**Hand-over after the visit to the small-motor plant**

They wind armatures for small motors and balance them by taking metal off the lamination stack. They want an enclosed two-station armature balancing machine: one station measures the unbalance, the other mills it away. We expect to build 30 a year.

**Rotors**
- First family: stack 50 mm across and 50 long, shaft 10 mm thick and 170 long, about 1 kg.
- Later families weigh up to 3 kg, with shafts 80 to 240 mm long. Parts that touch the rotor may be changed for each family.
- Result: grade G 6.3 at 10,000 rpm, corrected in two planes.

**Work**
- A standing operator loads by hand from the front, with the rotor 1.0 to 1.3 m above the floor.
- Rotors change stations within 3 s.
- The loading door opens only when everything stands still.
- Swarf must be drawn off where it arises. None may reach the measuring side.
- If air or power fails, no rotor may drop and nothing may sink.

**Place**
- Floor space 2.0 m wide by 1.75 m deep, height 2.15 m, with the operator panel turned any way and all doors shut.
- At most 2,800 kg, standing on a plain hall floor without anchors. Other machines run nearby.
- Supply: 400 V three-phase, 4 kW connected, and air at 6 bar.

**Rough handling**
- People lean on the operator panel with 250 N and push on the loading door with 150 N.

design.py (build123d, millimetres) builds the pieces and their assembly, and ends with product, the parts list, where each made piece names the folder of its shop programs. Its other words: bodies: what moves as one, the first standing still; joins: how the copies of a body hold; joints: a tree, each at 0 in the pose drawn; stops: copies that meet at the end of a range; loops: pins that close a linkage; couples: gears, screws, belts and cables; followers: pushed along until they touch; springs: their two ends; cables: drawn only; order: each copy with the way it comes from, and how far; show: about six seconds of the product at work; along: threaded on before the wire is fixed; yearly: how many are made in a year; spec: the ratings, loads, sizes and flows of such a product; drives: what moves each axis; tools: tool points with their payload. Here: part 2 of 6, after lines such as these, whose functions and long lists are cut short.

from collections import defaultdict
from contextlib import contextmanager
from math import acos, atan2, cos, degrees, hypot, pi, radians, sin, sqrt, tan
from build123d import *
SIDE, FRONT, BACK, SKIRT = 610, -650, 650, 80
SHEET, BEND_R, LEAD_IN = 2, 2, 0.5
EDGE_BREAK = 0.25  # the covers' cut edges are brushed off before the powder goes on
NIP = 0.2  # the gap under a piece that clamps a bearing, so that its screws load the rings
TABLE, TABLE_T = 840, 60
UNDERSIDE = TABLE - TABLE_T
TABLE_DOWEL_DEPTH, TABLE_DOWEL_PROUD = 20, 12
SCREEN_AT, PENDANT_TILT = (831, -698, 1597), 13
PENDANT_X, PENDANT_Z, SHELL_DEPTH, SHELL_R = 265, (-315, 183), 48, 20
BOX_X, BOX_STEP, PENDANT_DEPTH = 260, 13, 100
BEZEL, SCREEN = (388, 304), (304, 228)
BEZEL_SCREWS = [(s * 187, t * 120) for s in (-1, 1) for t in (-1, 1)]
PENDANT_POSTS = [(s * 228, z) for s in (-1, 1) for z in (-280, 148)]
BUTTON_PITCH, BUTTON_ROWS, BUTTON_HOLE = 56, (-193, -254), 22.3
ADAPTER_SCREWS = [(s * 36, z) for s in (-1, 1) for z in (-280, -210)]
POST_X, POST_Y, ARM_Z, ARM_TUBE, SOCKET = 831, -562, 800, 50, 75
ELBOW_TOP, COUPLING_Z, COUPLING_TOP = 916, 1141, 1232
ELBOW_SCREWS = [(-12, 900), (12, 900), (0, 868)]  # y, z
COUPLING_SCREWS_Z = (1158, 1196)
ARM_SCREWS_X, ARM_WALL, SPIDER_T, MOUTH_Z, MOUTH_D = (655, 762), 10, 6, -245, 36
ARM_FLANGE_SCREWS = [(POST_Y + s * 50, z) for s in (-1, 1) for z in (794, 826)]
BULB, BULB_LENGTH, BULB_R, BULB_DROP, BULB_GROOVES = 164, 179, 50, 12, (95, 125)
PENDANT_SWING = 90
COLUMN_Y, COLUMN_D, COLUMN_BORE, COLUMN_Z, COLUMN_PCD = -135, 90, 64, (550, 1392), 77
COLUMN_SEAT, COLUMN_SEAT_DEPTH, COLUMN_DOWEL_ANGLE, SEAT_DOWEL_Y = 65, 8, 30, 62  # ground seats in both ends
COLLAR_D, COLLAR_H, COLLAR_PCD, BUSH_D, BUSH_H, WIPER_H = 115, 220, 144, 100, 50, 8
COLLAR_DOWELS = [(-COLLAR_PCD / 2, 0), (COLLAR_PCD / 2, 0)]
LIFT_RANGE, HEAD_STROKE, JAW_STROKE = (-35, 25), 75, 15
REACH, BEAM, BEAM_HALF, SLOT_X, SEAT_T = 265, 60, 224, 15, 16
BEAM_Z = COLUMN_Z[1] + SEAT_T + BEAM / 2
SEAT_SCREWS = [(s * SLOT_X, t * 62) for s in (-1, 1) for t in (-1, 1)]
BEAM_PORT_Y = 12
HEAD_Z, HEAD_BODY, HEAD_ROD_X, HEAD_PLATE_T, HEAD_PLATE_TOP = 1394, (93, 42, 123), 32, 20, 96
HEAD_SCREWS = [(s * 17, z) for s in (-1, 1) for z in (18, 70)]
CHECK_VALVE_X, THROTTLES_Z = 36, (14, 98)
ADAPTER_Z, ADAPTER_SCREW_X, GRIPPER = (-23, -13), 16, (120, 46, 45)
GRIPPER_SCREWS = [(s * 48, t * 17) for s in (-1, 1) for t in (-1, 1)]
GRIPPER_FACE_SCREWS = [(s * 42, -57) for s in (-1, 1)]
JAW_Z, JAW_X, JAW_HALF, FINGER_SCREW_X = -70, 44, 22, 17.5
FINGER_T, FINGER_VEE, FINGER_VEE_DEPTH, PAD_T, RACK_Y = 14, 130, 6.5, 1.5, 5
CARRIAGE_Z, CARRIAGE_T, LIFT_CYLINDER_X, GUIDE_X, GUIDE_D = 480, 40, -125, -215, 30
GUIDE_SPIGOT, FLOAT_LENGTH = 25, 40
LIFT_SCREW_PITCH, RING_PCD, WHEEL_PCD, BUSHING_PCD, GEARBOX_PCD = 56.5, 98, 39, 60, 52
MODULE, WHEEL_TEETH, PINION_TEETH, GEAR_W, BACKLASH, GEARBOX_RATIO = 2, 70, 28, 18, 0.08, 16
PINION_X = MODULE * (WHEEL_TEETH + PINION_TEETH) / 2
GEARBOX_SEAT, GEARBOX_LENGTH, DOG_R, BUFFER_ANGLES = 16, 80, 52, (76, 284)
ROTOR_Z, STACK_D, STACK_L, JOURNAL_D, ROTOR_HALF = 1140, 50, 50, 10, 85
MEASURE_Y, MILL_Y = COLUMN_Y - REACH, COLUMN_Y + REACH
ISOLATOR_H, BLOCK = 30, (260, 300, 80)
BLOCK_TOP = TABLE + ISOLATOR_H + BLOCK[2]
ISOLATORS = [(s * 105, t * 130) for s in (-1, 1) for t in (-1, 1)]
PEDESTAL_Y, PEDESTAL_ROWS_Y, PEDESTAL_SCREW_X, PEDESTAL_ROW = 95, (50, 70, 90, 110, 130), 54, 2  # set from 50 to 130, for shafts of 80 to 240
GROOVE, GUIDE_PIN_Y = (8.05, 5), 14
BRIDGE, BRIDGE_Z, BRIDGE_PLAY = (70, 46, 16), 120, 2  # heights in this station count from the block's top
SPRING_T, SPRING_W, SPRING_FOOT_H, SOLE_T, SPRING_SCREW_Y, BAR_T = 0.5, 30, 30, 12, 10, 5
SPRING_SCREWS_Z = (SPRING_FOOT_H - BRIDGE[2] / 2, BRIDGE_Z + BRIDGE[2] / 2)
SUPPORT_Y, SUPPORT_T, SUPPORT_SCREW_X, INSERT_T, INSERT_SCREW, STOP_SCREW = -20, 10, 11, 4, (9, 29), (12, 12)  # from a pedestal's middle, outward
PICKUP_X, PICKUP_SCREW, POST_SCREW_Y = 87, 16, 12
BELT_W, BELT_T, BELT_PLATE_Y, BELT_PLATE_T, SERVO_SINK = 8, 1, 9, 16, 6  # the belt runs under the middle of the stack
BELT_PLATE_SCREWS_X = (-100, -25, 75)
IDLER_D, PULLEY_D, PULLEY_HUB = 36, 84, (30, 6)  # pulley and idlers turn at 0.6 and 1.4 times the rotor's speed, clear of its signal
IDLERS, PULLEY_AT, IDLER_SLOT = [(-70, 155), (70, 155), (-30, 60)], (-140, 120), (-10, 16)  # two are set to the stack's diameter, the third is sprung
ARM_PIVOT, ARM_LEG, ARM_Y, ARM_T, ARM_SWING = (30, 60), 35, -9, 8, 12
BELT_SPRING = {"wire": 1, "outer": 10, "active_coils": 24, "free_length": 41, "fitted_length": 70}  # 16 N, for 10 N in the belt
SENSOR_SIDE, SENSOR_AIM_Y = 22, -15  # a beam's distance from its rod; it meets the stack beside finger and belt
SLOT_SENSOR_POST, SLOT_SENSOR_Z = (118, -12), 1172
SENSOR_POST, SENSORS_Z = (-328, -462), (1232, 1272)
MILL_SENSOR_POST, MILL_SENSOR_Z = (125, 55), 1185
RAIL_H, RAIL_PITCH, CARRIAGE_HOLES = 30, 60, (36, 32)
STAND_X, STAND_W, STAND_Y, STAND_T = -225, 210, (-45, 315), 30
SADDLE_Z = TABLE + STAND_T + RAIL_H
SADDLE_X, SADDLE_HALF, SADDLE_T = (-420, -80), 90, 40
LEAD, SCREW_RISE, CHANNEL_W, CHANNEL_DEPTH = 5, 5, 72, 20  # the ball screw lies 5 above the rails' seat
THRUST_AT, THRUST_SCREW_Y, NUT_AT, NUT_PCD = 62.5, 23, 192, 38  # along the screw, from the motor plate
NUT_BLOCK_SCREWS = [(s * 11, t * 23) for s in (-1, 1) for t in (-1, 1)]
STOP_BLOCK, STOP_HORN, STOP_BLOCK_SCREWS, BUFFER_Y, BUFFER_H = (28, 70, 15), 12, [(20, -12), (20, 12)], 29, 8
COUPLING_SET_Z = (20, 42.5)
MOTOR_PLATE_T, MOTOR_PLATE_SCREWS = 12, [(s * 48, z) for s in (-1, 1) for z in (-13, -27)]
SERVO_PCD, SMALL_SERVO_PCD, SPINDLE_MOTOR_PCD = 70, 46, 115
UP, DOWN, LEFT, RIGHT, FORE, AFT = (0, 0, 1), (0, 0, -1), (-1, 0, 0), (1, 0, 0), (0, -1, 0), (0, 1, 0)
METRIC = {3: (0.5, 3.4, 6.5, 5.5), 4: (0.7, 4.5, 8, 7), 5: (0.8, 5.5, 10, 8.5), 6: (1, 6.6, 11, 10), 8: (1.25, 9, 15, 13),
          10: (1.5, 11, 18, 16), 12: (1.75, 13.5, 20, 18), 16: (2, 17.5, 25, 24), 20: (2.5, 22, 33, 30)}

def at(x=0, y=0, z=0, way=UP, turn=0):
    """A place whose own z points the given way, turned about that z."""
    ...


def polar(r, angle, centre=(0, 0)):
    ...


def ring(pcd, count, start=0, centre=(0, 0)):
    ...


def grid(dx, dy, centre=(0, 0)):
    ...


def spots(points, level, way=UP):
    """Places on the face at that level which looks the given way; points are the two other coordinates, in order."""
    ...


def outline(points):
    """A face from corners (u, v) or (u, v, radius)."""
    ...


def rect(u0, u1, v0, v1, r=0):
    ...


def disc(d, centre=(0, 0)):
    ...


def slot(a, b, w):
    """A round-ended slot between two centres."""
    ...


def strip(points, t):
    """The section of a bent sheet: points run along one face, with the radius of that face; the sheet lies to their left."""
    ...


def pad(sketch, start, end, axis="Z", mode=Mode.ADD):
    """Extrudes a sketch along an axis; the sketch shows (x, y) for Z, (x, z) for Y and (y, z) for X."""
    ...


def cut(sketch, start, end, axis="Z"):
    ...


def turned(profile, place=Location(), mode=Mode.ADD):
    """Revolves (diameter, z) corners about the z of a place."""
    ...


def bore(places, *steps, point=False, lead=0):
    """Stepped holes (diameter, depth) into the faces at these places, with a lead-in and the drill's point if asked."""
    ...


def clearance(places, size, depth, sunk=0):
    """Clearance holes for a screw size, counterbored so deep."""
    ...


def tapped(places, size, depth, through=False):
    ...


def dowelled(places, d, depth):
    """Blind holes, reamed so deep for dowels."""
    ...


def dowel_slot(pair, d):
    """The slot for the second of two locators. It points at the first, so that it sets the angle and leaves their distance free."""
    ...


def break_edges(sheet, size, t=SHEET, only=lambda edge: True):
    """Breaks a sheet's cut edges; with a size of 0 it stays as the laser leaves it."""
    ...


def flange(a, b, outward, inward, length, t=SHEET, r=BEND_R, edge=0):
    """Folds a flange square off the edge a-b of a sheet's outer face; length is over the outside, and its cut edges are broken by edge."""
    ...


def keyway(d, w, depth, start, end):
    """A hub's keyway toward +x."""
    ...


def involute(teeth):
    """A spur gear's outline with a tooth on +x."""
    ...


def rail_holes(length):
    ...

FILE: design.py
# ================================================================ pendant: its own y runs from the front face to the rear
PENDANT = Pos(*SCREEN_AT) * Rot(-PENDANT_TILT, 0, 0)
BUTTONS = [[((k - 3.5) * BUTTON_PITCH, z) for k in range(8)] for z in BUTTON_ROWS]
BOX_Z = (PENDANT_Z[0] + BOX_STEP, PENDANT_Z[1] - BOX_STEP)


def make_pendant_shell(edge=EDGE_BREAK):
    with BuildPart() as shell:
        pad(strip([(-PENDANT_X, SHELL_DEPTH), (-PENDANT_X, 0, SHELL_R), (PENDANT_X, 0, SHELL_R), (PENDANT_X, SHELL_DEPTH)], SHEET), *PENDANT_Z)
        cut(rect(-180, 180, -140, 140, 3), 0, SHEET, "Y")
        bore(spots(BUTTONS[0] + BUTTONS[1], 0, FORE), (BUTTON_HOLE, SHEET))
        clearance(spots(BEZEL_SCREWS, 0, FORE), 4, SHEET)
        break_edges(shell, edge)
    return shell.part


def make_pendant_cap():
    x, r, y1 = PENDANT_X - SHEET, SHELL_R - SHEET, SHELL_DEPTH - BEND_R - SHEET
    with BuildPart() as cap:
        pad(outline([(-x, y1), (-x, SHEET, r), (x, SHEET, r), (x, y1)]), -SHEET, 0)
        flange((-x, y1, 0), (x, y1, 0), AFT, DOWN, BOX_STEP + SHEET)
    return cap.part


def make_pendant_box(edge=EDGE_BREAK):
    bend, depth = BEND_R + SHEET, PENDANT_DEPTH - SHELL_DEPTH
    x, z0, z1, y = BOX_X - bend, BOX_Z[0] + bend, BOX_Z[1] - bend, PENDANT_DEPTH
    with BuildPart() as box:
        pad(rect(-x, x, z0, z1), y - SHEET, y, "Y")
        flange((1 - x, y, z1), (x - 1, y, z1), UP, FORE, depth, edge=edge)
        flange((1 - x, y, z0), (x - 1, y, z0), DOWN, FORE, depth, edge=edge)
        flange((x, y, z0 + 1), (x, y, z1 - 1), RIGHT, FORE, depth, edge=edge)
        flange((-x, y, z0 + 1), (-x, y, z1 - 1), LEFT, FORE, depth, edge=edge)
        clearance(spots(PENDANT_POSTS + ADAPTER_SCREWS, y, AFT), 6, SHEET)
        bore([at(0, y, MOUTH_Z, AFT)], (MOUTH_D, SHEET))
    return box.part


SPIDER_Y = PENDANT_DEPTH - SHEET - SPIDER_T


def make_pendant_spider():
    """Carries the front's four posts to the coupling."""
    half = [(244, -296, 8), (244, -264, 8), (90, -215, 15), (244, 130, 20), (244, 164, 8), (196, 164, 15), (25, -175, 20)]
    with BuildPart() as spider:
        pad(outline([*half, *((-u, v, r) for u, v, r in half[::-1])]) - disc(MOUTH_D, (0, MOUTH_Z)), 0, SPIDER_T, "Y")
        clearance(spots(PENDANT_POSTS + ADAPTER_SCREWS, SPIDER_T, AFT), 6, SPIDER_T)
    return spider.part


def make_spacer():
    length = SPIDER_Y - SHEET
    with BuildPart() as spacer:
        pad(outline(ring(13, 6)), 0, length)
        bore([at(z=length), at(way=DOWN)], (6, 14))
    return spacer.part


def make_panel_pc():
    with BuildPart() as pc:
        pad(rect(-BEZEL[0] / 2, BEZEL[0] / 2, -BEZEL[1] / 2, BEZEL[1] / 2, 4), -7, 0, "Y")
        pad(rect(-179, 179, -139, 139, 4), 0, 62, "Y")
        cut(rect(-SCREEN[0] / 2 - 1.2, SCREEN[0] / 2 + 1.2, -SCREEN[1] / 2 - 1.2, SCREEN[1] / 2 + 1.2), -7, -3, "Y")
        bore(spots([(66 + 17 * k, -133) for k in range(6)], -7, FORE), (8, 0.6))  # status lamps
        bore(spots(BEZEL_SCREWS, 0, AFT), (4, 6.5))
    return pc.part


def make_screen():
    with BuildPart() as glass:
        pad(rect(-SCREEN[0] / 2, SCREEN[0] / 2, -SCREEN[1] / 2, SCREEN[1] / 2), -6, -3, "Y")
    return glass.part


def make_button():
    with BuildPart() as button:
        turned([(0, -42), (22, -42), (22, 0), (29, 0), (29, 8), (27, 10), (23, 10), (23, 8.5), (21.5, 8.5), (21.5, 11), (0, 12)])
    return button.part


def make_legend():
    with BuildPart() as plate:
        pad(outline([(-15, -15, 15), (15, -15, 15), (15, 37, 2), (-15, 37, 2)]) - disc(BUTTON_HOLE), 0, 1.5)
        cut(rect(-12, 12, 18, 34), 1, 1.5)
    return plate.part


def make_plug():
    with BuildPart() as plug:
        turned([(0, -12), (22, -12), (22, 0), (29, 0), (29, 1.5), (26, 3), (0, 3)])
    return plug.part


def make_stop_button():
    with BuildPart() as button:
        turned([(0, -50), (22, -50), (22, 0), (30, 0), (30, 12), (24, 14), (24, 22), (40, 25), (40, 34), (34, 39), (0, 41)])
    return button.part


def make_stop_label():
    with BuildPart() as label:
        pad(disc(60) - disc(BUTTON_HOLE), 0, 1)
    return label.part


def square(size, r=0, centre=(0, 0)):
    return rect(centre[0] - size / 2, centre[0] + size / 2, centre[1] - size / 2, centre[1] + size / 2, r)


TUBE_FIT = ARM_TUBE + 0.3
ARM_X = (SIDE + 12, POST_X - SOCKET / 2 - 2)
POST_Z = (ARM_Z + SOCKET / 2 + 2, COUPLING_TOP - 14)


def make_arm_flange():
    with BuildPart() as base:
        pad(rect(-62, 62, -40, 42, 8), 0, 12, "X")
        pad(square(SOCKET, 6), 12, 75, "X")
        cut(square(TUBE_FIT, 3), 12, 75, "X")
        bore([at(way=LEFT)], (36, 12))
        clearance(spots([(y - POST_Y, z - ARM_Z) for y, z in ARM_FLANGE_SCREWS], 12, RIGHT), 8, 12)
        clearance([at(ARM_SCREWS_X[0] - SIDE, 0, -SOCKET / 2, DOWN)], 6, 14)
    return base.part


def make_arm_tube():
    with BuildPart() as tube:
        pad(square(ARM_TUBE, 4) - square(ARM_TUBE - 2 * ARM_WALL), 0, ARM_X[1] - ARM_X[0], "X")
        tapped(spots([(x - ARM_X[0], 0) for x in ARM_SCREWS_X], -ARM_TUBE / 2, DOWN), 6, ARM_WALL, through=True)
    return tube.part


def make_elbow():
    h, top, end = SOCKET / 2, ELBOW_TOP - ARM_Z, ARM_SCREWS_X[1] - POST_X - 22
    with BuildPart() as elbow:
        pad(outline([(end, -h), (-5, -h, 8), (h, 22, 8), (h, top), (-h, top), (-h, h), (end, h)]), -h, h, "Y")
        fillet([e for f in elbow.faces().filter_by(Axis.Y) for e in f.edges() if e.center().Z < top - 1 and e.center().X > end + 1], 4)
        cut(square(TUBE_FIT, 3), POST_Z[0] - ARM_Z, top)
        cut(square(TUBE_FIT, 3), end, ARM_X[1] - POST_X, "X")
        cut(outline([(-h - 3, -19), (-12, -19), (19, 22), (19, h + 3), (-19, h + 3), (-19, 19, 4), (-h - 3, 19)]), -19, 19, "Y")
        clearance(spots([(y, z - ARM_Z) for y, z in ELBOW_SCREWS], -h, LEFT), 6, 14, 6)
        clearance([at(ARM_SCREWS_X[1] - POST_X, 0, -h, DOWN)], 6, 14)
    return elbow.part


def make_post_tube():
    with BuildPart() as tube:
        pad(square(ARM_TUBE, 4) - square(ARM_TUBE - 2 * ARM_WALL), 0, POST_Z[1] - POST_Z[0])
        tapped(spots([(y, z - POST_Z[0]) for y, z in ELBOW_SCREWS + [(0, z) for z in COUPLING_SCREWS_Z]], -ARM_TUBE / 2, LEFT), 6, ARM_WALL, through=True)
    return tube.part


def make_coupling():
    low = COUPLING_Z - COUPLING_TOP
    with BuildPart() as coupling:
        turned([(36, low), (102, low), (106, -20), (112, -18), (112, 0), (60, 0), (60, 10), (70, 10), (70, 16), (36, 16)])
        cut(square(TUBE_FIT, 3), low, POST_Z[1] - COUPLING_TOP)
        for s in (-1, 1):
            cut(rect(-60, 60, s * 44, s * 60), low, -22)
        cut(rect(-8, 8, low, -22), -60, -45, "X")
        clearance(spots([(0, z - COUPLING_TOP) for z in COUPLING_SCREWS_Z], -45, LEFT), 6, 21, 13.5)
        add(Solid.revolve(Plane.XZ * rect(41.5, 50.5, -7, 0), PENDANT_SWING, Axis.Z), mode=Mode.SUBTRACT)  # track of the stop peg
        bore(spots([polar(46, a) for a in (0, PENDANT_SWING)], 0), (8.1, 7))
    return coupling.part


def make_coupling_head():
    """The turning half of the coupling, with its tilt adapter."""
    back = Pos(-POST_X, -POST_Y, -COUPLING_TOP) * PENDANT * Pos(0, PENDANT_DEPTH, 0)
    corner = lambda y, z: tuple((back * Pos(0, y, z)).position)[1:]
    low, high, mouth = corner(0, -296), corner(0, -195), corner(0, MOUTH_Z)
    with BuildPart() as head:
        turned([(60.2, 0), (112, 0), (112, 19), (110, 19.5), (112, 20), (112, 26), (0, 26), (0, 16.2), (70.2, 16.2), (70.2, 9.9), (60.2, 9.9)])
        pad(outline([(-28, 26), (28, 26), (28, 90, 30), corner(30, -195), high, low, corner(25, -296)]), -48, 48, "X")
        pad(disc(8, polar(46, 0)), -6, 0)
        cut(outline([(-17, 16), (17, 16), (17, mouth[1] + 4, 30), corner(-1, -228), corner(-1, -262), (-17, mouth[1] - 30, 8)]), -17, 17, "X")
        bore([back * at(x, 0, z, FORE) for x, z in ADAPTER_SCREWS], (6, 14))
    return head.part


def make_joint_cover():
    low = -BULB / 2 - BULB_DROP
    with BuildPart() as cover:
        for wall, mode in ((0, Mode.ADD), (3, Mode.SUBTRACT)):
            block = Solid.extrude(Plane.YZ * square(BULB - 2 * wall, BULB_R - wall, (0, -BULB_DROP)), (BULB_LENGTH - wall, 0, 0))
            add(block.fillet(BULB_R - 8 - wall, block.faces().sort_by(Axis.X)[-1].edges()), mode=mode)
        for x in BULB_GROOVES:
            cut(square(BULB + 2, BULB_R + 1, (0, -BULB_DROP)) - square(BULB - 2, BULB_R - 1, (0, -BULB_DROP)), x - 1.5, x + 1.5, "X")
        for x in ARM_SCREWS_X:
            pad(disc(20, (x - SIDE - 1, 0)), low + (9 if x > 700 else 2.5), -SOCKET / 2)
            bore([at(x - SIDE - 1, 0, low, DOWN)], (12, -low - SOCKET / 2 - 3.5), (8.8, -low - SOCKET / 2))
        cut(square(SOCKET + 1.5, 2), BULB_LENGTH - 10, BULB_LENGTH, "X")
    return cover.part


def make_rating_plate():
    with BuildPart() as plate:
        pad(rect(-26, 26, -38, 38, 2), 0, 1)
    return plate.part


# ================================================================ standard parts and motors
def make_cap_screw(d, length):
    with BuildPart() as screw:
        turned([(0, -length), (d, -length), (d, 0), (METRIC[d][3], 0), (METRIC[d][3], d), (0, d)])
        cut(outline(ring(0.92 * d, 6)), 0.45 * d, d)
    return screw.part


def make_button_screw(d, length):
    head = {3: 5.7, 4: 7.6, 5: 9.5, 6: 10.5}[d]
    with BuildPart() as screw:
        turned([(0, -length), (d, -length), (d, 0), (head, 0), (head, 0.08 * d), (0.85 * head, 0.3 * d), (0.5 * head, 0.55 * d), (0, 0.55 * d)])
        cut(outline(ring(0.72 * d, 6)), 0.2 * d, 0.55 * d)
    return screw.part


def make_nut(d, flats, high):
    with BuildPart() as nut:
        pad(outline(ring(flats / cos(radians(30)), 6)), 0, high)
        bore([at(z=high)], (d, high))
    return nut.part


def make_nylon_nut():  # M8
    with BuildPart() as nut:
        pad(outline(ring(15, 6)), 0, 6.8)
        turned([(0, 6.8), (12.2, 6.8), (10.4, 9.2), (0, 9.2)])
        bore([at(z=9.2)], (8, 9.2))
    return nut.part


def make_sleeve(inner, outer, length):
    with BuildPart() as sleeve:
        turned([(inner, 0), (outer, 0), (outer, length), (inner, length)])
    return sleeve.part


def make_pin(d, length):
    with BuildPart() as pin:
        turned([(0, 0), (0.8 * d, 0), (d, 0.1 * d), (d, length - 0.1 * d), (0.8 * d, length), (0, length)])
    return pin.part


def make_clinch_nut(d, shank, outer):
    with BuildPart() as nut:
        turned([(d, -0.9), (shank, -0.9), (shank, 0), (outer, 0), (outer, 2), (d, 2)])
    return nut.part


def make_stud(d, length):
    with BuildPart() as stud:
        pad(disc(d), 0, length)
    return stud.part


def make_insert(d, outer, length):
    with BuildPart() as insert:
        pad(disc(outer) - disc(d), -length, 0)
    return insert.part


def make_key():  # DIN 6885 A, 6 x 6 x 16; along z, its floor on x = 0
    with BuildPart() as key:
        pad(slot((0, -5), (0, 5), 6), 0, 6, "X")
    return key.part


def make_inner_ring(d, outer, width):
    mid = round(0.6 * d + 0.4 * outer)
    with BuildPart() as inner:
        turned([(d, 0), (mid, 0), (mid, 4), (mid + 6, 4), (mid + 6, width - 4), (mid, width - 4), (mid, width), (d, width)])
    return inner.part


def make_outer_ring(d, outer, width):
    mid = round(0.6 * d + 0.4 * outer) + 0.1
    with BuildPart() as race:
        turned([(outer, 0), (mid, 0), (mid, 3.95), (mid + 6, 3.95), (mid + 6, width - 3.95), (mid, width - 3.95), (mid, width), (outer, width)])
    return race.part


def motor_case(size, length, pilot, pcd, screw, shaft, plate=7):
    """A square servo: flange on z = 0, body below, socket toward +y."""
    corner = pcd / sqrt(8) - METRIC[screw][3] / 2 - 1
    with BuildPart() as case:
        pad(square(size, 3), -plate, 0)
        pad(square(size) - [square(size, 0, (s * (corner + size / 2), t * (corner + size / 2))) for s in (-1, 1) for t in (-1, 1)], -length, -plate)
        pad(disc(pilot), 0, 2.5)
        pad(rect(-10, 10, 8 - length, 34 - length, 3), size / 2, size / 2 + 12, "Y")
        clearance(spots(ring(pcd, 4, 45), 0), screw, plate)
        turned([(0, 3), (shaft + 0.1, 3), (shaft + 0.1, -11.95), (0.5 * size + 0.1, -11.95), (0.5 * size + 0.1, -50.05), (0, -50.05)], mode=Mode.SUBTRACT)
    return case.part


def make_servo():
    return motor_case(60, 115, 50, SERVO_PCD, 5, 14)


def make_brake_servo():
    return motor_case(60, 150, 50, SERVO_PCD, 5, 14)


def make_servo_shaft():
    with BuildPart() as shaft:
        turned([(0, 30), (14, 30), (14, -12), (30, -12), (30, -50), (0, -50)])
        pad(slot((0, 9), (0, 27), 5), 4, 9, "X")
    return shaft.part


def make_index_servo():
    return motor_case(40, 85, 30, SMALL_SERVO_PCD, 4, 8, 5)


def make_index_shaft():
    with BuildPart() as shaft:
        turned([(0, 30), (8, 30), (8, -12), (20, -12), (20, -50), (0, -50)])
        cut(rect(-5, 5, 3.5, 5), 6, 30)  # flat for the set screw
    return shaft.part


def make_spindle_motor():
    return motor_case(100, 185, 95, SPINDLE_MOTOR_PCD, 8, 20, 10)


def make_spindle_motor_shaft():
    with BuildPart() as shaft:
        turned([(0, 50), (16, 50), (16, 26), (20, 26), (20, -12), (50, -12), (50, -50), (0, -50)])
        pad(slot((0, 31), (0, 45), 5), 5, 10, "X")
        bore([at(z=50)], (5, 14))
    return shaft.part


# ================================================================ lift and swivel
BUSHES_Z = (-14, COLLAR_H - WIPER_H - BUSH_H)


def make_collar():
    low, high = BUSHES_Z[0] + BUSH_H, BUSHES_Z[1]  # shoulders for the bushes
    with BuildPart() as collar:
        turned([(BUSH_D + 1, -15), (COLLAR_D - 2.1, -15), (COLLAR_D - 0.1, -14), (COLLAR_D - 0.1, 0), (170, 0), (170, 19), (168, 20), (COLLAR_D, 20),
                (COLLAR_D, COLLAR_H - 2), (COLLAR_D - 4, COLLAR_H), (BUSH_D + 1, COLLAR_H), (BUSH_D, COLLAR_H - 0.5),
                (BUSH_D, high), (BUSH_D - 5, high), (BUSH_D - 5, low), (BUSH_D, low), (BUSH_D, -14.5)])
        clearance(spots(ring(COLLAR_PCD, 6, 30), 20), 10, 20)
        bore(spots(COLLAR_DOWELS[:1], 20), (8, 20))
        cut(dowel_slot(COLLAR_DOWELS, 8), 0, TABLE_DOWEL_PROUD + 1)
    return collar.part


COLUMN_DOWEL = polar(COLUMN_PCD / 2, COLUMN_DOWEL_ANGLE)
COLUMN_LOCATORS, SMALL_SLOT_DEPTH = [(0, 0), COLUMN_DOWEL], 11  # spigot and dowel; the dowels of column and beam stand 10 proud


def make_column():
    length, seat = COLUMN_Z[1] - COLUMN_Z[0], COLUMN_SEAT_DEPTH
    with BuildPart() as column:
        turned([(COLUMN_SEAT, 0), (COLUMN_D, 0), (COLUMN_D, length), (COLUMN_SEAT, length), (COLUMN_SEAT, length - seat), (COLUMN_BORE, length - seat), (COLUMN_BORE, seat), (COLUMN_SEAT, seat)])
        tapped(spots(ring(COLUMN_PCD, 6), length) + spots(ring(COLUMN_PCD, 6), 0, DOWN), 6, 14)
        dowelled([at(*COLUMN_DOWEL, length), at(*COLUMN_DOWEL, 0, DOWN)], 5, 12.5)
    return column.part


JOURNAL_TOP = COLUMN_Z[0] - CARRIAGE_Z


def make_journal():
    top = JOURNAL_TOP
    with BuildPart() as journal:
        turned([(28, 0), (48.5, 0), (50, 0.75), (50, CARRIAGE_T + NIP), (58, CARRIAGE_T + NIP), (58, top - 14), (86, top - 14), (89, top - 10), (89, top),
                (COLUMN_SEAT - 0.03, top), (COLUMN_SEAT - 0.03, top + 5), (COLUMN_SEAT - 2.03, top + 6), (28, top + 6)])
        cut(dowel_slot(COLUMN_LOCATORS, 5), top - SMALL_SLOT_DEPTH, top)
        clearance(spots(ring(COLUMN_PCD, 6), top), 6, 14)
        tapped(spots(ring(WHEEL_PCD, 4, 45), 0, DOWN), 5, 13)
        dowelled([at(WHEEL_PCD / 2, way=DOWN)], 5, 12.5)
    return journal.part

def make_carriage():
    first, last = BUFFER_ANGLES
    with BuildPart() as carriage:
        pad(rect(GUIDE_X - 44, PINION_X + 44, -66, 66, 12), 0, CARRIAGE_T)
        bore([at(z=CARRIAGE_T)], (80, 32 - NIP), (72, CARRIAGE_T), lead=LEAD_IN)  # seat of two 7010 bearings
        bore([at(PINION_X, 0, CARRIAGE_T)], (66, CARRIAGE_T - GEARBOX_SEAT))
        bore([at(PINION_X, 0, GEARBOX_SEAT)], (40, GEARBOX_SEAT), lead=LEAD_IN)
        bore([at(GUIDE_X, 0, CARRIAGE_T)], (45, CARRIAGE_T), lead=LEAD_IN)
        add(Solid.revolve(Rot(0, 0, first) * Plane.XZ.location * rect(DOG_R - 6, DOG_R + 6, 0, 10), last - first, Axis.Z), mode=Mode.SUBTRACT)
        bore(spots([polar(DOG_R, a) for a in BUFFER_ANGLES], 0, DOWN), (12, 10))
        clearance(spots(ring(GEARBOX_PCD, 4, 45, (PINION_X, 0)), 0, DOWN), 5, GEARBOX_SEAT, 7.5)
        clearance([at(LIFT_CYLINDER_X, way=DOWN)], 10, CARRIAGE_T, 10)
        tapped(spots(ring(RING_PCD, 6, 30), CARRIAGE_T), 5, 14)
        tapped(spots(ring(BUSHING_PCD, 4, 45, (GUIDE_X, 0)), CARRIAGE_T), 6, 14)
    return carriage.part


def make_bearing_ring():
    with BuildPart() as retainer:
        turned([(73, 0), (112, 0), (112, 7), (110, 8), (73, 8)])
        clearance(spots(ring(RING_PCD, 6, 30), 8), 5, 8)
    return retainer.part


def make_swivel_wheel():
    low = -2 - GEAR_W
    with BuildPart() as wheel:
        pad(involute(WHEEL_TEETH), low, -2)
        pad(disc(58), -2, 8 + NIP)
        bore([at(z=8 + NIP)], (50.04, 8 + 2 * NIP), (28, 8 + NIP - low))
        clearance(spots(ring(WHEEL_PCD, 4, 45), 0), 5, -low)
        bore([at(WHEEL_PCD / 2)], (5, -low))
        bore([at(0, DOG_R, -2)], (8, GEAR_W))
    return wheel.part


PINION_HUB = GEARBOX_SEAT - 3  # up to the shoulder of the gearbox's shaft


def make_pinion():
    with BuildPart() as pinion:
        pad(involute(PINION_TEETH), 0, GEAR_W)
        pad(disc(30), -PINION_HUB, 0)
        bore([at(z=GEAR_W)], (14.02, GEAR_W + PINION_HUB))
        keyway(14, 5, 2.3, -PINION_HUB, GEAR_W)
    return pinion.part


def make_gearbox():
    with BuildPart() as case:
        turned([(17.1, 3), (40, 3), (40, 0), (60, 0), (60, 25 - GEARBOX_LENGTH), (0, 25 - GEARBOX_LENGTH), (0, -11.95), (17.1, -11.95)])
        pad(square(60, 3), -GEARBOX_LENGTH, 25 - GEARBOX_LENGTH)
        turned([(0, -11.95), (40.1, -11.95), (40.1, -47.05), (26.1, -47.05), (26.1, -76.05), (20, -76.05), (20, -77), (50, -77), (50, -81), (0, -81)], mode=Mode.SUBTRACT)
        bore(spots(ring(GEARBOX_PCD, 4, 45), 0), (5, 10))
        bore(spots(ring(SERVO_PCD, 4, 45), -GEARBOX_LENGTH, DOWN), (5, 12))
    return case.part


def make_gearbox_output():
    with BuildPart() as shaft:  # 14 x 30, key 5 x 5 x 25
        turned([(0, 35), (14, 35), (14, 5), (17, 5), (17, -12), (40, -12), (40, -47), (0, -47)])
        pad(slot((0, 10), (0, 30), 5), 4, 9, "X")
        bore([at(z=35)], (5, 14))
    return shaft.part


def make_gearbox_input():
    with BuildPart() as sleeve:
        turned([(14, -76), (26, -76), (26, -47.5), (0, -47.5), (0, -50), (14, -50)])
        keyway(14, 5, 2.3, -76, -50)
    return sleeve.part


LIFT_PORTS_Z = (-14, -102, -140)  # down, up, rod lock
LIFT_ROD_END = CARRIAGE_Z + CARRIAGE_T + FLOAT_LENGTH - UNDERSIDE


def make_lift_cylinder():
    with BuildPart() as body:
        pad(square(75, 7), -110, 0)
        pad(square(70, 14), -170, -110)  # rod lock
        turned([(0, -20), (63, -20), (63, -40 + LIFT_RANGE[0] - LIFT_RANGE[1]), (20.1, -40 + LIFT_RANGE[0] - LIFT_RANGE[1]), (20.1, -170), (0, -170)], mode=Mode.SUBTRACT)
        bore(spots(grid(LIFT_SCREW_PITCH, LIFT_SCREW_PITCH), 0), (8, 22))
        for z in LIFT_PORTS_Z:
            pad(disc(14, (0, z)), 35, 52, "Y")  # push-in fittings
    return body.part


def make_lift_rod():
    top, end = -20 - LIFT_RANGE[1], LIFT_ROD_END
    with BuildPart() as rod:
        turned([(0, top), (62.9, top), (62.9, top - 20), (20, top - 20), (20, end), (0, end)])
        bore([at(z=end, way=DOWN)], (10, 24))
    return rod.part


def make_floating_joint():
    """Gives half a millimetre sideways and 5 degrees, so that the lift's rod doesn't guide the carriage."""
    with BuildPart() as joint:
        turned([(10, 0), (19, 0), (19, 14), (32, 14), (32, FLOAT_LENGTH - 8), (17, FLOAT_LENGTH - 8), (17, FLOAT_LENGTH), (10, FLOAT_LENGTH), (10, FLOAT_LENGTH + 18),
                (0, FLOAT_LENGTH + 18), (0, 24), (10, 24)])
    return joint.part


def make_guide_rod():
    spigot, top = GUIDE_SPIGOT - 0.02, TABLE_T - 2
    with BuildPart() as rod:
        turned([(0, -360), (GUIDE_D - 2, -360), (GUIDE_D, -357), (GUIDE_D, 0), (spigot, 0), (spigot, top - 1), (spigot - 2, top), (0, top)])
        tapped([at(z=top)], 8, 24)
    return rod.part


def make_ball_bushing():
    with BuildPart() as bushing:
        turned([(GUIDE_D + 0.04, -54), (45, -54), (45, 0), (74, 0), (74, 10), (GUIDE_D + 0.04, 10)])
        clearance(spots(ring(BUSHING_PCD, 4, 45), 10), 6, 10)
    return bushing.part


# ================================================================ beam and heads
SEAT_DOWELS = [(0, -SEAT_DOWEL_Y), (0, SEAT_DOWEL_Y)]


def make_beam_seat():
    with BuildPart() as seat:
        pad(rect(-47, 47, -74, 74, 8) - disc(44), 0, SEAT_T)
        pad(disc(COLUMN_SEAT - 0.03) - disc(44), -5, 0)
        clearance(spots(ring(COLUMN_PCD, 6), SEAT_T), 6, SEAT_T, 7)
        clearance(spots(SEAT_SCREWS, SEAT_T), 6, SEAT_T)
        cut(dowel_slot(COLUMN_LOCATORS, 5), 0, SMALL_SLOT_DEPTH)
        bore(spots(SEAT_DOWELS[:1], SEAT_T), (6, SEAT_T))
        cut(dowel_slot(SEAT_DOWELS, 6), SEAT_T - SMALL_SLOT_DEPTH, SEAT_T)
    return seat.part


def beam_section():
    """Slot profile 60 x 60, slots 8 wide."""
    h = BEAM / 2
    half = [(4.1, h + 1), (4.1, h - 2.2), (7, h - 2.2), (7, h - 6.5), (4.2, h - 9)]
    groove = outline([*half, *((-u, v) for u, v in half[::-1])])
    grooves = [Rot(0, 0, a) * Pos(s * SLOT_X, 0) * groove for a in (0, 90, 180, 270) for s in (-1, 1)]
    return square(BEAM, 2) - grooves - disc(28) - [disc(5, p) for p in grid(2 * SLOT_X, 2 * SLOT_X)]


def make_beam():
    cores = grid(2 * SLOT_X, 2 * SLOT_X)
    with BuildPart() as beam:
        pad(beam_section(), -BEAM_HALF, BEAM_HALF, "Y")
        tapped(spots(cores, BEAM_HALF, AFT) + spots(cores, -BEAM_HALF, FORE), 6, 20, through=True)
        bore(spots([(0, -BEAM_PORT_Y), (0, BEAM_PORT_Y)], BEAM / 2), (14, BEAM))
        dowelled(spots(SEAT_DOWELS, -BEAM / 2, DOWN), 6, 10.5)
    return beam.part


def make_slot_nut():
    with BuildPart() as nut:
        pad(outline([(-4, -1.5), (4, -1.5), (4, 0), (6.8, 0), (6.8, 4), (4, 6.4), (-4, 6.4), (-6.8, 4), (-6.8, 0), (-4, 0)]), -10, 10, "Y")
        bore([at(z=6.4)], (6, 8))
    return nut.part


# A head's own origin lies on the cylinder's axis, at its underside; its +y points to the column.
def make_head_plate():
    y0, y1 = HEAD_BODY[1] / 2, HEAD_BODY[1] / 2 + HEAD_PLATE_T
    with BuildPart() as plate:
        pad(rect(-48, 48, 4, HEAD_PLATE_TOP, 2), y0, y1, "Y")
        clearance(spots(grid(2 * SLOT_X, 2 * SLOT_X, (0, BEAM_Z - HEAD_Z)), y0, FORE), 6, HEAD_PLATE_T, 7)
        tapped(spots(HEAD_SCREWS, y0, FORE), 5, HEAD_PLATE_T, through=True)
        tapped(spots([(s * CHECK_VALVE_X, (y0 + y1) / 2) for s in (-1, 1)], HEAD_PLATE_TOP), 6, 12)
    return plate.part


def make_head_cylinder():
    w, t, h = HEAD_BODY
    with BuildPart() as body:
        pad(rect(-w / 2, w / 2, -t / 2, t / 2, 2), 0, h)
        for x in (-38, -25, -6, 6, 25, 38):  # grooves for the switches
            cut(rect(x - 2, x + 2, -t / 2, 3.5 - t / 2), 0, h)
        bore(spots([(-HEAD_ROD_X, 0), (HEAD_ROD_X, 0)], h), (16.06, h))
        turned([(0, 0), (12.1, 0), (12.1, 20), (25, 20), (25, 32 + HEAD_STROKE), (0, 32 + HEAD_STROKE)], mode=Mode.SUBTRACT)
        clearance(spots(HEAD_SCREWS, -t / 2, FORE), 5, t, 6)
        bore(spots([(0, z) for z in THROTTLES_Z], w / 2, RIGHT), (5, 5.5))
        for place in spots([(31.5, 14), (31.5, h - 14)], -t / 2, FORE):  # plugged front ports
            bore([place], (7, 0.8), (3, 3))
    return body.part


def make_head_switch():
    with BuildPart() as switch:
        pad(rect(-8, -4, -HEAD_BODY[1] / 2, 3.5 - HEAD_BODY[1] / 2, 0.5), 94, 116)
    return switch.part


def make_head_slide():
    piston = 20 + HEAD_STROKE
    with BuildPart() as slide:
        pad(rect(-45, 45, -17, 17, 3), ADAPTER_Z[1], -3)
        for x in (-HEAD_ROD_X, HEAD_ROD_X):
            pad(disc(16, (x, 0)), -3, HEAD_BODY[2] + 30)
        turned([(0, -3), (12, -3), (12, piston), (24.9, piston), (24.9, piston + 12), (0, piston + 12)])
        bore(spots([(-ADAPTER_SCREW_X, 0), (ADAPTER_SCREW_X, 0)], -3), (6, 10))
    return slide.part


def make_throttle():
    with BuildPart() as valve:
        turned([(0, -4), (5, -4), (5, 0), (9, 0), (9, 3), (12, 3), (12, 15), (7, 15), (7, 19), (10, 19), (10, 24), (0, 24)])
        pad(disc(9, (0, 9)), 0, 18, "Y")
    return valve.part


def make_check_valve():
    with BuildPart() as valve:
        turned([(0, -8), (6, -8), (6, 0), (19, 0), (19, 8), (17, 8), (17, 12), (19, 12), (19, 70), (0, 70)])
    return valve.part


def make_check_valve_cap():
    with BuildPart() as cap:
        turned([(0, 70), (17, 70), (17, 73), (10, 74), (10, 77), (0, 77)])
    return cap.part


def make_gripper_adapter():
    w, t, _ = GRIPPER
    with BuildPart() as adapter:
        pad(rect(4 - w / 2, w / 2 - 4, -t / 2, t / 2, 3), *ADAPTER_Z)
        clearance(spots([(-ADAPTER_SCREW_X, 0), (ADAPTER_SCREW_X, 0)], ADAPTER_Z[0], DOWN), 6, 10, 6.5)
        tapped(spots(GRIPPER_SCREWS, ADAPTER_Z[0], DOWN), 4, 10, through=True)
    return adapter.part


def make_gripper():
    w, t, h = GRIPPER
    top, low = ADAPTER_Z[0], ADAPTER_Z[0] - h
    with BuildPart() as body:
        pad(rect(-w / 2, w / 2, -t / 2, t / 2, 2), low, top - 16)
        pad(rect(6 - w / 2, w / 2 - 6, 1 - t / 2, t / 2 - 1, 2), top - 16, top)
        cut(rect(-9.05, 9.05, low, low + 6) + rect(-12.05, 12.05, low + 5.95, low + 16.05), -w / 2, w / 2, "X")
        cut(rect(-28, 28, -9.1, 9.1), low + 16, low + 30.1)
        bore([at(z=low + 30.1, way=DOWN)], (4.05, 6))
        clearance(spots(GRIPPER_SCREWS, low, DOWN), 4, h, 8)
        for s in (-1, 1):  # a groove for the switches in each face
            cut(rect(s * (t / 2 - 1), s * t / 2, low + 21, low + 24), -w / 2, w / 2, "X")
        bore(spots(GRIPPER_FACE_SCREWS, -t / 2, FORE), (4, 9))
    return body.part


def make_jaw():
    inner = JAW_X - JAW_HALF
    with BuildPart() as jaw:
        pad(rect(-9, 9, JAW_Z, JAW_Z + 8) + rect(-12, 12, JAW_Z + 8, JAW_Z + 18), inner, JAW_X + JAW_HALF, "X")
        pad(rect(inner, 28, JAW_Z + 18, JAW_Z + 32) + rect(JAW_STROKE - 28, 28, JAW_Z + 24, JAW_Z + 32), RACK_Y, 9, "Y")  # its rack
        bore(spots([(JAW_X + s * FINGER_SCREW_X, 0) for s in (-1, 1)], JAW_Z, DOWN), (4, 9))
    return jaw.part


def make_gripper_pinion():
    with BuildPart() as pinion:
        turned([(0, 24), (2 * RACK_Y - 0.2, 24), (2 * RACK_Y - 0.2, 32), (4, 32), (4, 38), (0, 38)], at(z=JAW_Z))
    return pinion.part


FINGER_APEX = (FINGER_VEE_DEPTH - 10, ROTOR_Z - LIFT_RANGE[0] + HEAD_STROKE - HEAD_Z - JAW_Z)
FINGER_TRAVEL = JAW_X + FINGER_APEX[0] - (STACK_D / 2 + PAD_T) / sin(radians(FINGER_VEE / 2))


def make_finger():
    v, flank = FINGER_APEX[1], FINGER_VEE_DEPTH * tan(radians(FINGER_VEE / 2))
    with BuildPart() as finger:
        pad(outline([(-JAW_HALF, 0), (-JAW_HALF, -10), (-10, -10, 3), (-10, v + flank), (*FINGER_APEX, 3), (-10, v - flank), (-10, v - 16),
                     (5, v - 16, 3), (10, -10, 3), (JAW_HALF, -10), (JAW_HALF, 0)]), -FINGER_T / 2, FINGER_T / 2, "Y")
        clearance(spots([(-FINGER_SCREW_X, 0), (FINGER_SCREW_X, 0)], 0), 4, 10)
    return finger.part


def make_finger_pad():
    """On a flank of a finger's V, from its apex; it keeps the stack from sliding along its axis in the swing."""
    with BuildPart() as grip:
        pad(rect(3, 15, -FINGER_T / 2, FINGER_T / 2), 0, PAD_T)
    return grip.part


# ================================================================ measuring station: heights count from the top of its block
AXIS_Z = ROTOR_Z - BLOCK_TOP
BRIDGE_TOP = BRIDGE_Z + BRIDGE[2]
PICKUP_Z = BRIDGE_Z + BRIDGE[2] / 2


def belt_loop(wheels, t):
    """A belt of thickness t round (centre, radius) in anticlockwise order; a negative radius bears on its back."""
    def loop(radii):
        spans = []
        for k, (a, _) in enumerate(wheels):
            b, ra, rb = wheels[(k + 1) % len(wheels)][0], radii[k], radii[(k + 1) % len(wheels)]
            normal = degrees(atan2(b[1] - a[1], b[0] - a[0]) - acos((ra - rb) / hypot(b[0] - a[0], b[1] - a[1])))
            spans.append((polar(ra, normal, a), polar(rb, normal, b), normal))
        edges = []
        for k, (start, end, normal) in enumerate(spans):
            wrap = (normal - spans[k - 1][2]) % 360 - (360 if radii[k] < 0 else 0)
            edges += [Edge.make_three_point_arc(spans[k - 1][1], polar(radii[k], normal - wrap / 2, wheels[k][0]), start), Edge.make_line(start, end)]
        return Face(Wire(edges))
    return loop([r + t if r > 0 else r for _, r in wheels]) - loop([r if r > 0 else r - t for _, r in wheels])


def make_armature():
    half = STACK_L / 2
    with BuildPart() as rotor:
        turned([(0, -ROTOR_HALF), (JOURNAL_D, -ROTOR_HALF), (JOURNAL_D, -half - 18), (30, -half - 18), (42, -half - 11), (42, -half), (STACK_D, -half),
                (STACK_D, half), (42, half), (42, half + 11), (30, half + 18), (26, half + 18), (26, half + 36), (JOURNAL_D, half + 36), (JOURNAL_D, ROTOR_HALF), (0, ROTOR_HALF)])
        for k in range(12):
            cut(Rot(0, 0, 7.5 + 30 * k) * rect(22, 26, -0.9, 0.9), -half, half)
    return rotor.part


def make_isolator():
    with BuildPart() as mount:
        turned([(0, -16), (8, -16), (8, 0), (40, 0), (40, 3), (35, ISOLATOR_H / 2), (40, ISOLATOR_H - 3), (40, ISOLATOR_H), (8, ISOLATOR_H), (8, ISOLATOR_H - 12), (0, ISOLATOR_H - 12)])
    return mount.part


PEDESTAL_HOLES = [(s * PEDESTAL_SCREW_X, t * y) for s in (-1, 1) for t in (-1, 1) for y in PEDESTAL_ROWS_Y]
PICKUP_POST_SCREWS = [(PICKUP_X, -POST_SCREW_Y), (PICKUP_X, POST_SCREW_Y)]
GUIDE_PINS = [(0, -GUIDE_PIN_Y), (0, GUIDE_PIN_Y)]
BELT_PLATE_SCREWS = [(x, BELT_PLATE_Y + BELT_PLATE_T / 2) for x in BELT_PLATE_SCREWS_X]


def make_measuring_block():
    w, d, h = BLOCK
    with BuildPart() as block:
        pad(rect(-w / 2, w / 2, -d / 2, d / 2), -h, 0)
        cut(rect(-GROOVE[0] / 2, GROOVE[0] / 2, -d / 2, d / 2), -GROOVE[1], 0)  # keeps the two pedestals in line
        clearance(spots(ISOLATORS, 0), 8, h, h - 30)
        clearance(spots(BELT_PLATE_SCREWS, 0), 8, h)
        tapped(spots(PEDESTAL_HOLES, 0), 6, 15)
        tapped(spots([SLOT_SENSOR_POST], 0), 10, 20)
    return block.part


# Each end of the shaft lies on a pedestal of its own: foot, two leaves, bridge, V and pickup. So the rotor is free to sway and to yaw.
def spring_holes(z):
    points = [(-SPRING_SCREW_Y, z), (SPRING_SCREW_Y, z)]
    tapped(spots(points, BRIDGE[0] / 2, RIGHT) + spots(points, -BRIDGE[0] / 2, LEFT), 4, 12)


def make_spring_foot():
    w, d, _ = BRIDGE
    with BuildPart() as foot:
        pad(rect(-PEDESTAL_SCREW_X - 12, PICKUP_X + 10, -d / 2, d / 2), 0, SOLE_T)
        pad(rect(-w / 2, w / 2, -d / 2, d / 2), SOLE_T, SPRING_FOOT_H)
        for x in (-PEDESTAL_SCREW_X, PEDESTAL_SCREW_X):  # each slot spans the pitch of the block's holes
            cut(slot((x, -10), (x, 10), 6.6), 0, SOLE_T)
        bore([at(z=SPRING_FOOT_H)], (12, SPRING_FOOT_H))
        bore(spots(GUIDE_PINS, SPRING_FOOT_H), (8, SPRING_FOOT_H))
        clearance(spots(PICKUP_POST_SCREWS, 0, DOWN), 6, SOLE_T, 6.5)
        spring_holes(SPRING_SCREWS_Z[0])
    return foot.part


def make_leaf_spring():
    """A flat flexure without preload: two give a bridge 1.9 N/mm. The rotor sways at 7 Hz and yaws at 11, and is spun at 25."""
    with BuildPart() as leaf:
        pad(rect(-SPRING_W / 2, SPRING_W / 2, SPRING_SCREWS_Z[0] - 8, SPRING_SCREWS_Z[1] + 8, 2), 0, SPRING_T, "X")
        clearance(spots([(s * SPRING_SCREW_Y, z) for s in (-1, 1) for z in SPRING_SCREWS_Z], SPRING_T, RIGHT), 4, SPRING_T)
    return leaf.part


def make_clamp_bar():
    with BuildPart() as bar:
        pad(rect(-SPRING_W / 2 - 2, SPRING_W / 2 + 2, -8, 8), 0, BAR_T, "X")
        clearance(spots([(-SPRING_SCREW_Y, 0), (SPRING_SCREW_Y, 0)], BAR_T, RIGHT), 4, BAR_T)
        tapped([at(BAR_T, way=RIGHT)], 4, BAR_T, through=True)  # for a pickup's rod
    return bar.part


SUPPORT_SCREWS = [(s * SUPPORT_SCREW_X, SUPPORT_Y + SUPPORT_T / 2) for s in (-1, 1)]
STOP_SCREWS = [(s * STOP_SCREW[0], STOP_SCREW[1]) for s in (-1, 1)]
INSERT_SCREWS = [(s * INSERT_SCREW[0], INSERT_SCREW[1]) for s in (-1, 1)]
SHAFT_RISE = AXIS_Z - BRIDGE_TOP


def make_bridge():
    w, d, t = BRIDGE
    with BuildPart() as bridge:
        pad(rect(-w / 2, w / 2, -d / 2, d / 2), 0, t)
        bore([at(z=t)], (12 + 2 * BRIDGE_PLAY, t))  # a pin in the foot stops the swing
        clearance(spots(SUPPORT_SCREWS, 0, DOWN), 5, t, 6)
        tapped(spots(STOP_SCREWS, t), 5, t, through=True)
        spring_holes(t / 2)
    return bridge.part


def make_support():
    top = SHAFT_RISE - 17
    with BuildPart() as support:
        pad(outline([(-22, 0), (22, 0), (22, 16, 6), (16, top, 2), (-16, top, 2), (-22, 16, 6)]), SUPPORT_Y, SUPPORT_Y + SUPPORT_T, "Y")
        tapped(spots(SUPPORT_SCREWS, 0, DOWN), 5, 13)
        tapped(spots(INSERT_SCREWS, SUPPORT_Y, FORE), 4, SUPPORT_T, through=True)
    return support.part


def make_vee_insert():
    low, apex, top = INSERT_SCREW[1] - 7, SHAFT_RISE - JOURNAL_D / sqrt(2), SHAFT_RISE + 3
    with BuildPart() as insert:
        pad(outline([(-16, low), (16, low), (16, top), (top - apex, top), (0, apex, 2), (apex - top, top), (-16, top)]), 0, INSERT_T, "Y")
        clearance(spots(INSERT_SCREWS, INSERT_T, AFT), 4, INSERT_T)
    return insert.part


STOP_Y = ROTOR_HALF + 0.2 - PEDESTAL_Y


def make_axial_stop():
    knee = SHAFT_RISE + 5
    lip = polar(12, 70, (0, knee))  # leads the shaft's end in
    with BuildPart() as stop:
        pad(strip([lip, (0, knee, BEND_R + SHEET), (0, 0, BEND_R + SHEET), (32, 0)], SHEET), -22, 22, "X")
        for s in (-1, 1):
            cut(outline([(s * 22, 14), (s * 23, 14), (s * 23, knee + 15), (s * 7, knee + 15), (s * 7, knee - 6)]), 0, 10, "Y")
            cut(slot((s * STOP_SCREW[0], 12), (s * STOP_SCREW[0], 22), 5.5), 0, SHEET)
    return stop.part


def make_pickup_post():
    half = BRIDGE[1] / 2
    with BuildPart() as post:
        pad(rect(-half, half, SOLE_T, PICKUP_Z + half) - disc(12, (0, PICKUP_Z)), -8, 8, "X")
        tapped(spots(grid(2 * PICKUP_SCREW, 2 * PICKUP_SCREW, (0, PICKUP_Z)), 8, RIGHT), 4, 16, through=True)
        tapped(spots([(0, -POST_SCREW_Y), (0, POST_SCREW_Y)], SOLE_T, DOWN), 6, 17)
    return post.part


PUSH_ROD = PICKUP_X + 8 - BRIDGE[0] / 2 - SPRING_T - BAR_T


def make_pickup():
    with BuildPart() as pickup:
        pad(square(42, 4), 0, 5)
        turned([(0, -PUSH_ROD - 4), (4, -PUSH_ROD - 4), (4, -PUSH_ROD), (7, -PUSH_ROD), (7, 3 - PUSH_ROD), (2, 3 - PUSH_ROD), (2, -6), (11.9, -6), (11.9, 0),
                (32, 0), (32, 50), (12, 52), (12, 70), (0, 70)])
        clearance(spots(grid(2 * PICKUP_SCREW, 2 * PICKUP_SCREW), 5), 4, 5)
    return pickup.part


ARM_LENGTH, ANCHOR_D = ARM_PIVOT[0] - IDLERS[2][0], 5
SPRING_ANCHORS = [(ARM_PIVOT[0] + u, ARM_PIVOT[1] - ARM_LEG) for u in (0, BELT_SPRING["fitted_length"] + ANCHOR_D)]  # on the arm, on the plate


def make_belt_plate():
    slots = [slot((x, z + IDLER_SLOT[0]), (x, z + IDLER_SLOT[1]), 9) for x, z in IDLERS[:2]]
    (x, z), reach = IDLERS[2], ARM_LENGTH * sin(radians(ARM_SWING)) + METRIC[8][3] / 2
    window = rect(x - 8, x + 10, z - reach, z + reach, 7)  # the head of the third idler's screw stops the arm at both ends
    with BuildPart() as plate:
        pad(outline([(-120, 0), (112, 0), (112, 110, 12), (88, 184, 8), (54, 184, 4), (44, 140, 8), (-44, 140, 8), (-54, 184, 4), (-188, 184, 12), (-188, 72, 12), (-120, 44, 12)])
            - slots - window, 0, BELT_PLATE_T, "Y")
        bore(spots([PULLEY_AT], BELT_PLATE_T, AFT), (86, SERVO_SINK))
        bore(spots([PULLEY_AT], BELT_PLATE_T - SERVO_SINK, AFT), (50, 4), (30, BELT_PLATE_T - SERVO_SINK), lead=LEAD_IN)
        tapped(spots(ring(SERVO_PCD, 4, 45, PULLEY_AT), BELT_PLATE_T - SERVO_SINK, AFT), 5, BELT_PLATE_T - SERVO_SINK, through=True)
        tapped(spots([ARM_PIVOT], 0, FORE), 8, BELT_PLATE_T, through=True)
        tapped(spots(SPRING_ANCHORS[1:], 0, FORE), ANCHOR_D, BELT_PLATE_T, through=True)
        tapped(spots([(u, BELT_PLATE_T / 2) for u in BELT_PLATE_SCREWS_X], 0, DOWN), 8, 23)
    return plate.part


def make_drive_pulley():
    (hub, length), half = PULLEY_HUB, 5
    with BuildPart() as pulley:  # crowned, to keep the belt on; two opposite set screws keep it in balance
        turned([(14.02, -half), (PULLEY_D - 0.6, -half), (PULLEY_D, -2), (PULLEY_D, 2), (PULLEY_D - 0.6, half), (hub, half), (hub, half + length), (14.02, half + length)])
        keyway(14, 5, 2.3, -half, half + length)
        tapped([at(0, hub / 2, half + length / 2, AFT), at(0, -hub / 2, half + length / 2, FORE)], 4, hub / 2 - 5, through=True)
    return pulley.part


def make_tension_arm():
    with BuildPart() as arm:
        pad(outline([(-ARM_LENGTH - 10, 10, 9), (-ARM_LENGTH - 10, -10, 9), (-8, -12, 7), (-7, -ARM_LEG - 7, 6), (7, -ARM_LEG - 7, 6), (15, 14, 12)]), -ARM_T, 0, "Y")
        bore([at(way=AFT)], (16, ARM_T))
        tapped([at(-ARM_LENGTH, way=AFT)], 8, ARM_T, through=True)
        tapped([at(z=-ARM_LEG, way=AFT)], ANCHOR_D, ARM_T, through=True)
    return arm.part


ARM_PIVOT_LENGTH = BELT_PLATE_Y - ARM_Y + ARM_T + 0.1


def make_arm_pivot():
    shoulder = BELT_PLATE_Y - ARM_Y - 0.1
    with BuildPart() as pivot:
        turned([(8.4, 0), (15, 0), (15, shoulder), (11.98, shoulder), (11.98, ARM_PIVOT_LENGTH), (8.4, ARM_PIVOT_LENGTH)])
    return pivot.part


def make_spring_anchor():
    with BuildPart() as anchor:
        turned([(0, -7), (ANCHOR_D, -7), (ANCHOR_D, 0), (8, 0), (8, 3), (ANCHOR_D, 3), (ANCHOR_D, 12), (0, 12)])
        cut(disc(2, (0, BELT_PLATE_Y)), -ANCHOR_D, ANCHOR_D, "X")  # eye for the hook
    return anchor.part


def make_belt_spring():
    return make_sleeve(BELT_SPRING["outer"] - 2 * BELT_SPRING["wire"], BELT_SPRING["outer"], BELT_SPRING["fitted_length"])


def make_idler():
    with BuildPart() as idler:
        turned([(19, -5), (IDLER_D - 1, -5), (IDLER_D, -4.5), (IDLER_D, 4.5), (IDLER_D - 1, 5), (23, 5), (22.03, 4.5), (22.03, -3.5), (19, -3.5)])
    return idler.part


def make_set_screw(d, length):
    with BuildPart() as screw:
        pad(disc(d), -length, 0)
    return screw.part


def make_measuring_belt():
    """It bends 8 degrees each side of the stack, and so lifts the rotor with a quarter of its 10 N."""
    wheels = [(IDLERS[1], IDLER_D / 2), ((0, AXIS_Z), -STACK_D / 2), (IDLERS[0], IDLER_D / 2), (PULLEY_AT, PULLEY_D / 2), (IDLERS[2], IDLER_D / 2)]
    with BuildPart() as belt:
        pad(belt_loop(wheels, BELT_T), -BELT_W / 2, BELT_W / 2, "Y")
    return belt.part


def sensor_rod(length):
    with BuildPart() as rod:
        pad(disc(10), -16, length)  # M10 at its foot
    return rod.part


def make_short_rod():
    return sensor_rod(SLOT_SENSOR_Z - BLOCK_TOP + 16)


def make_long_rod():
    return sensor_rod(SENSORS_Z[1] - TABLE + 16)


def make_middle_rod():
    return sensor_rod(MILL_SENSOR_Z - TABLE + 16)


def make_sensor_clamp():
    with BuildPart() as clamp:
        pad(rect(-9, 9, -9, SENSOR_SIDE - 6, 2) - disc(10), -8, 8)
        bore([at(0, SENSOR_SIDE - 6, 0, AFT)], (4, 10))
    return clamp.part


def make_sensor():
    """Looks along its own +x, and tilts about its screw."""
    with BuildPart() as sensor:
        pad(rect(-9, 16, -16, 16, 2), -6, 6, "Y")
        pad(disc(9), 16, 17.5, "X")
        pad(disc(7, (0, -8)), -14, -9, "X")
        clearance([at(0, 6, 0, AFT)], 4, 12)
    return sensor.part


# ================================================================ ball rails and screw drives
def rail_section(gap=0):
    half = [(10 + gap, -gap), (10 + gap, 7), (7.5 + gap, 9.5), (7.5 + gap, 12), (10 + gap, 14.5), (10 + gap, 17.5 + gap)]
    return outline([*half, *((-u, v) for u, v in half[::-1])])


def make_rail(length):
    with BuildPart() as rail:
        pad(rail_section(), -length / 2, length / 2, "X")
        bore(spots([(x, 0) for x in rail_holes(length)], 17.5), (9.5, 8.5), (6, 17.5))
    return rail.part


def make_runner():
    with BuildPart() as block:
        pad(rect(-22, 22, 4.6, RAIL_H, 1), -25.5, 25.5, "X")
        pad(rect(-21, 21, 5, RAIL_H - 1.5, 2), -38.75, 38.75, "X")  # end caps with their seals
        cut(rail_section(0.04), -39, 39, "X")
        bore(spots(grid(*CARRIAGE_HOLES), RAIL_H), (5, 8))
    return block.part


# A screw drive's own x runs along the screw, from the face that carries the motor plate.
TRAVERSE = Pos(STAND_X, STAND_Y[1], TABLE + STAND_T + SCREW_RISE) * Rot(0, 0, -90)
PLUNGE = Pos(SADDLE_X[0], MILL_Y, SADDLE_Z + SADDLE_T + SCREW_RISE)
FLOOR = -SCREW_RISE - CHANNEL_DEPTH
NUT_FACE = NUT_AT + 20


def stop_blocks(travel):
    """The two stop blocks of a screw drive, each from the tips of its horns, its own x away from the nut block."""
    return [at(NUT_AT - 20 + travel[0] - BUFFER_H, 0, FLOOR, turn=180), at(NUT_FACE + travel[1] + BUFFER_H, 0, FLOOR)]


def drive_channel(drive, length, travel, floor):
    """The channel of a screw drive, and the holes for its thrust unit, stop blocks and motor plate."""
    add(drive * Solid.make_box(length, CHANNEL_W, CHANNEL_DEPTH, Plane((0, -CHANNEL_W / 2, FLOOR))), mode=Mode.SUBTRACT)
    tapped([drive * at(THRUST_AT, s * THRUST_SCREW_Y, FLOOR) for s in (-1, 1)], 6, floor, through=True)
    tapped([drive * block * p for block in stop_blocks(travel) for p in spots(STOP_BLOCK_SCREWS, 0)], 6, floor, through=True)
    tapped([drive * p for p in spots(MOTOR_PLATE_SCREWS, 0, LEFT)], 6, 16)


def nut_block_holes(drive):
    return [tuple((drive * Pos(NUT_AT + u, v)).position)[:2] for u, v in NUT_BLOCK_SCREWS]


def make_ball_screw():
    with BuildPart() as screw:
        turned([(0, 22), (10, 22), (10, 37), (12, 37), (12, 75), (16, 75), (16, 299), (14, 300), (0, 300)], at(way=RIGHT))
        cut(rect(22, 36, -5, 5), 4.5, 6)  # flat for the set screw
    return screw.part


def make_ball_nut():
    with BuildPart() as nut:
        turned([(16.1, -32), (28, -32), (28, 0), (48, 0), (48, 10), (16.1, 10)], at(way=RIGHT))
        for s in (-1, 1):
            cut(rect(0, 10, -25, 25), s * 20, s * 25)
        clearance(spots(ring(NUT_PCD, 4, 45), 10, RIGHT), 5, 10)
    return nut.part


def make_nut_block():
    top = RAIL_H - SCREW_RISE
    with BuildPart() as block:
        pad(rect(-BUFFER_Y - 5, BUFFER_Y + 5, -23, top), -20, 20, "X")
        bore([at(20, way=RIGHT)], (28.04, 40), lead=LEAD_IN)
        tapped(spots(ring(NUT_PCD, 4, 45), 20, RIGHT), 5, 13)
        tapped(spots(NUT_BLOCK_SCREWS, top), 6, 14)
    return block.part


def make_thrust_unit():
    with BuildPart() as unit:
        pad(rect(-30, 30, FLOOR, 6) + rect(-17, 17, 6, 18), -12.5, 12.5, "X")
        turned([(0, -13), (20.1, -13), (20.1, -8.05), (26.1, -8.05), (26.1, 8.05), (20.1, 8.05), (20.1, 13), (0, 13)], at(way=RIGHT), Mode.SUBTRACT)
        clearance(spots([(0, -THRUST_SCREW_Y), (0, THRUST_SCREW_Y)], 6), 6, 6 - FLOOR)
    return unit.part


def make_thrust_sleeve():
    with BuildPart() as sleeve:
        turned([(12, -12.5), (20, -12.5), (20, -8), (26, -8), (26, 8), (20, 8), (20, 12.5), (12, 12.5)], at(way=RIGHT))
    return sleeve.part

def make_jaw_coupling():
    """On the servo's shaft, measured from its flange."""
    with BuildPart() as coupling:
        turned([(14, 14), (32, 14), (32, 26), (29, 26), (29, 37), (32, 37), (32, 48.5), (10, 48.5), (10, 34), (0, 34), (0, 30), (14, 30)])
        keyway(14, 5, 2.3, 14, 30)
        bore(spots([(0, z) for z in COUPLING_SET_Z], 16, AFT), (4, 12))
    return coupling.part


def make_motor_plate():
    with BuildPart() as plate:
        pad(outline([(-58, -34, 3), (58, -34, 3), (58, 0, 8), (34, 34, 5), (-34, 34, 5), (-58, 0, 8)]), -MOTOR_PLATE_T, 0, "X")
        bore([at(-MOTOR_PLATE_T, way=LEFT)], (50, MOTOR_PLATE_T), lead=LEAD_IN)
        tapped(spots(ring(SERVO_PCD, 4, 45), 0, RIGHT), 5, MOTOR_PLATE_T, through=True)
        clearance(spots(MOTOR_PLATE_SCREWS, 0, RIGHT), 6, MOTOR_PLATE_T)
    return plate.part


BUFFER_SEATS = spots([(s * BUFFER_Y, STOP_BLOCK[2] / 2) for s in (-1, 1)], 0, LEFT)
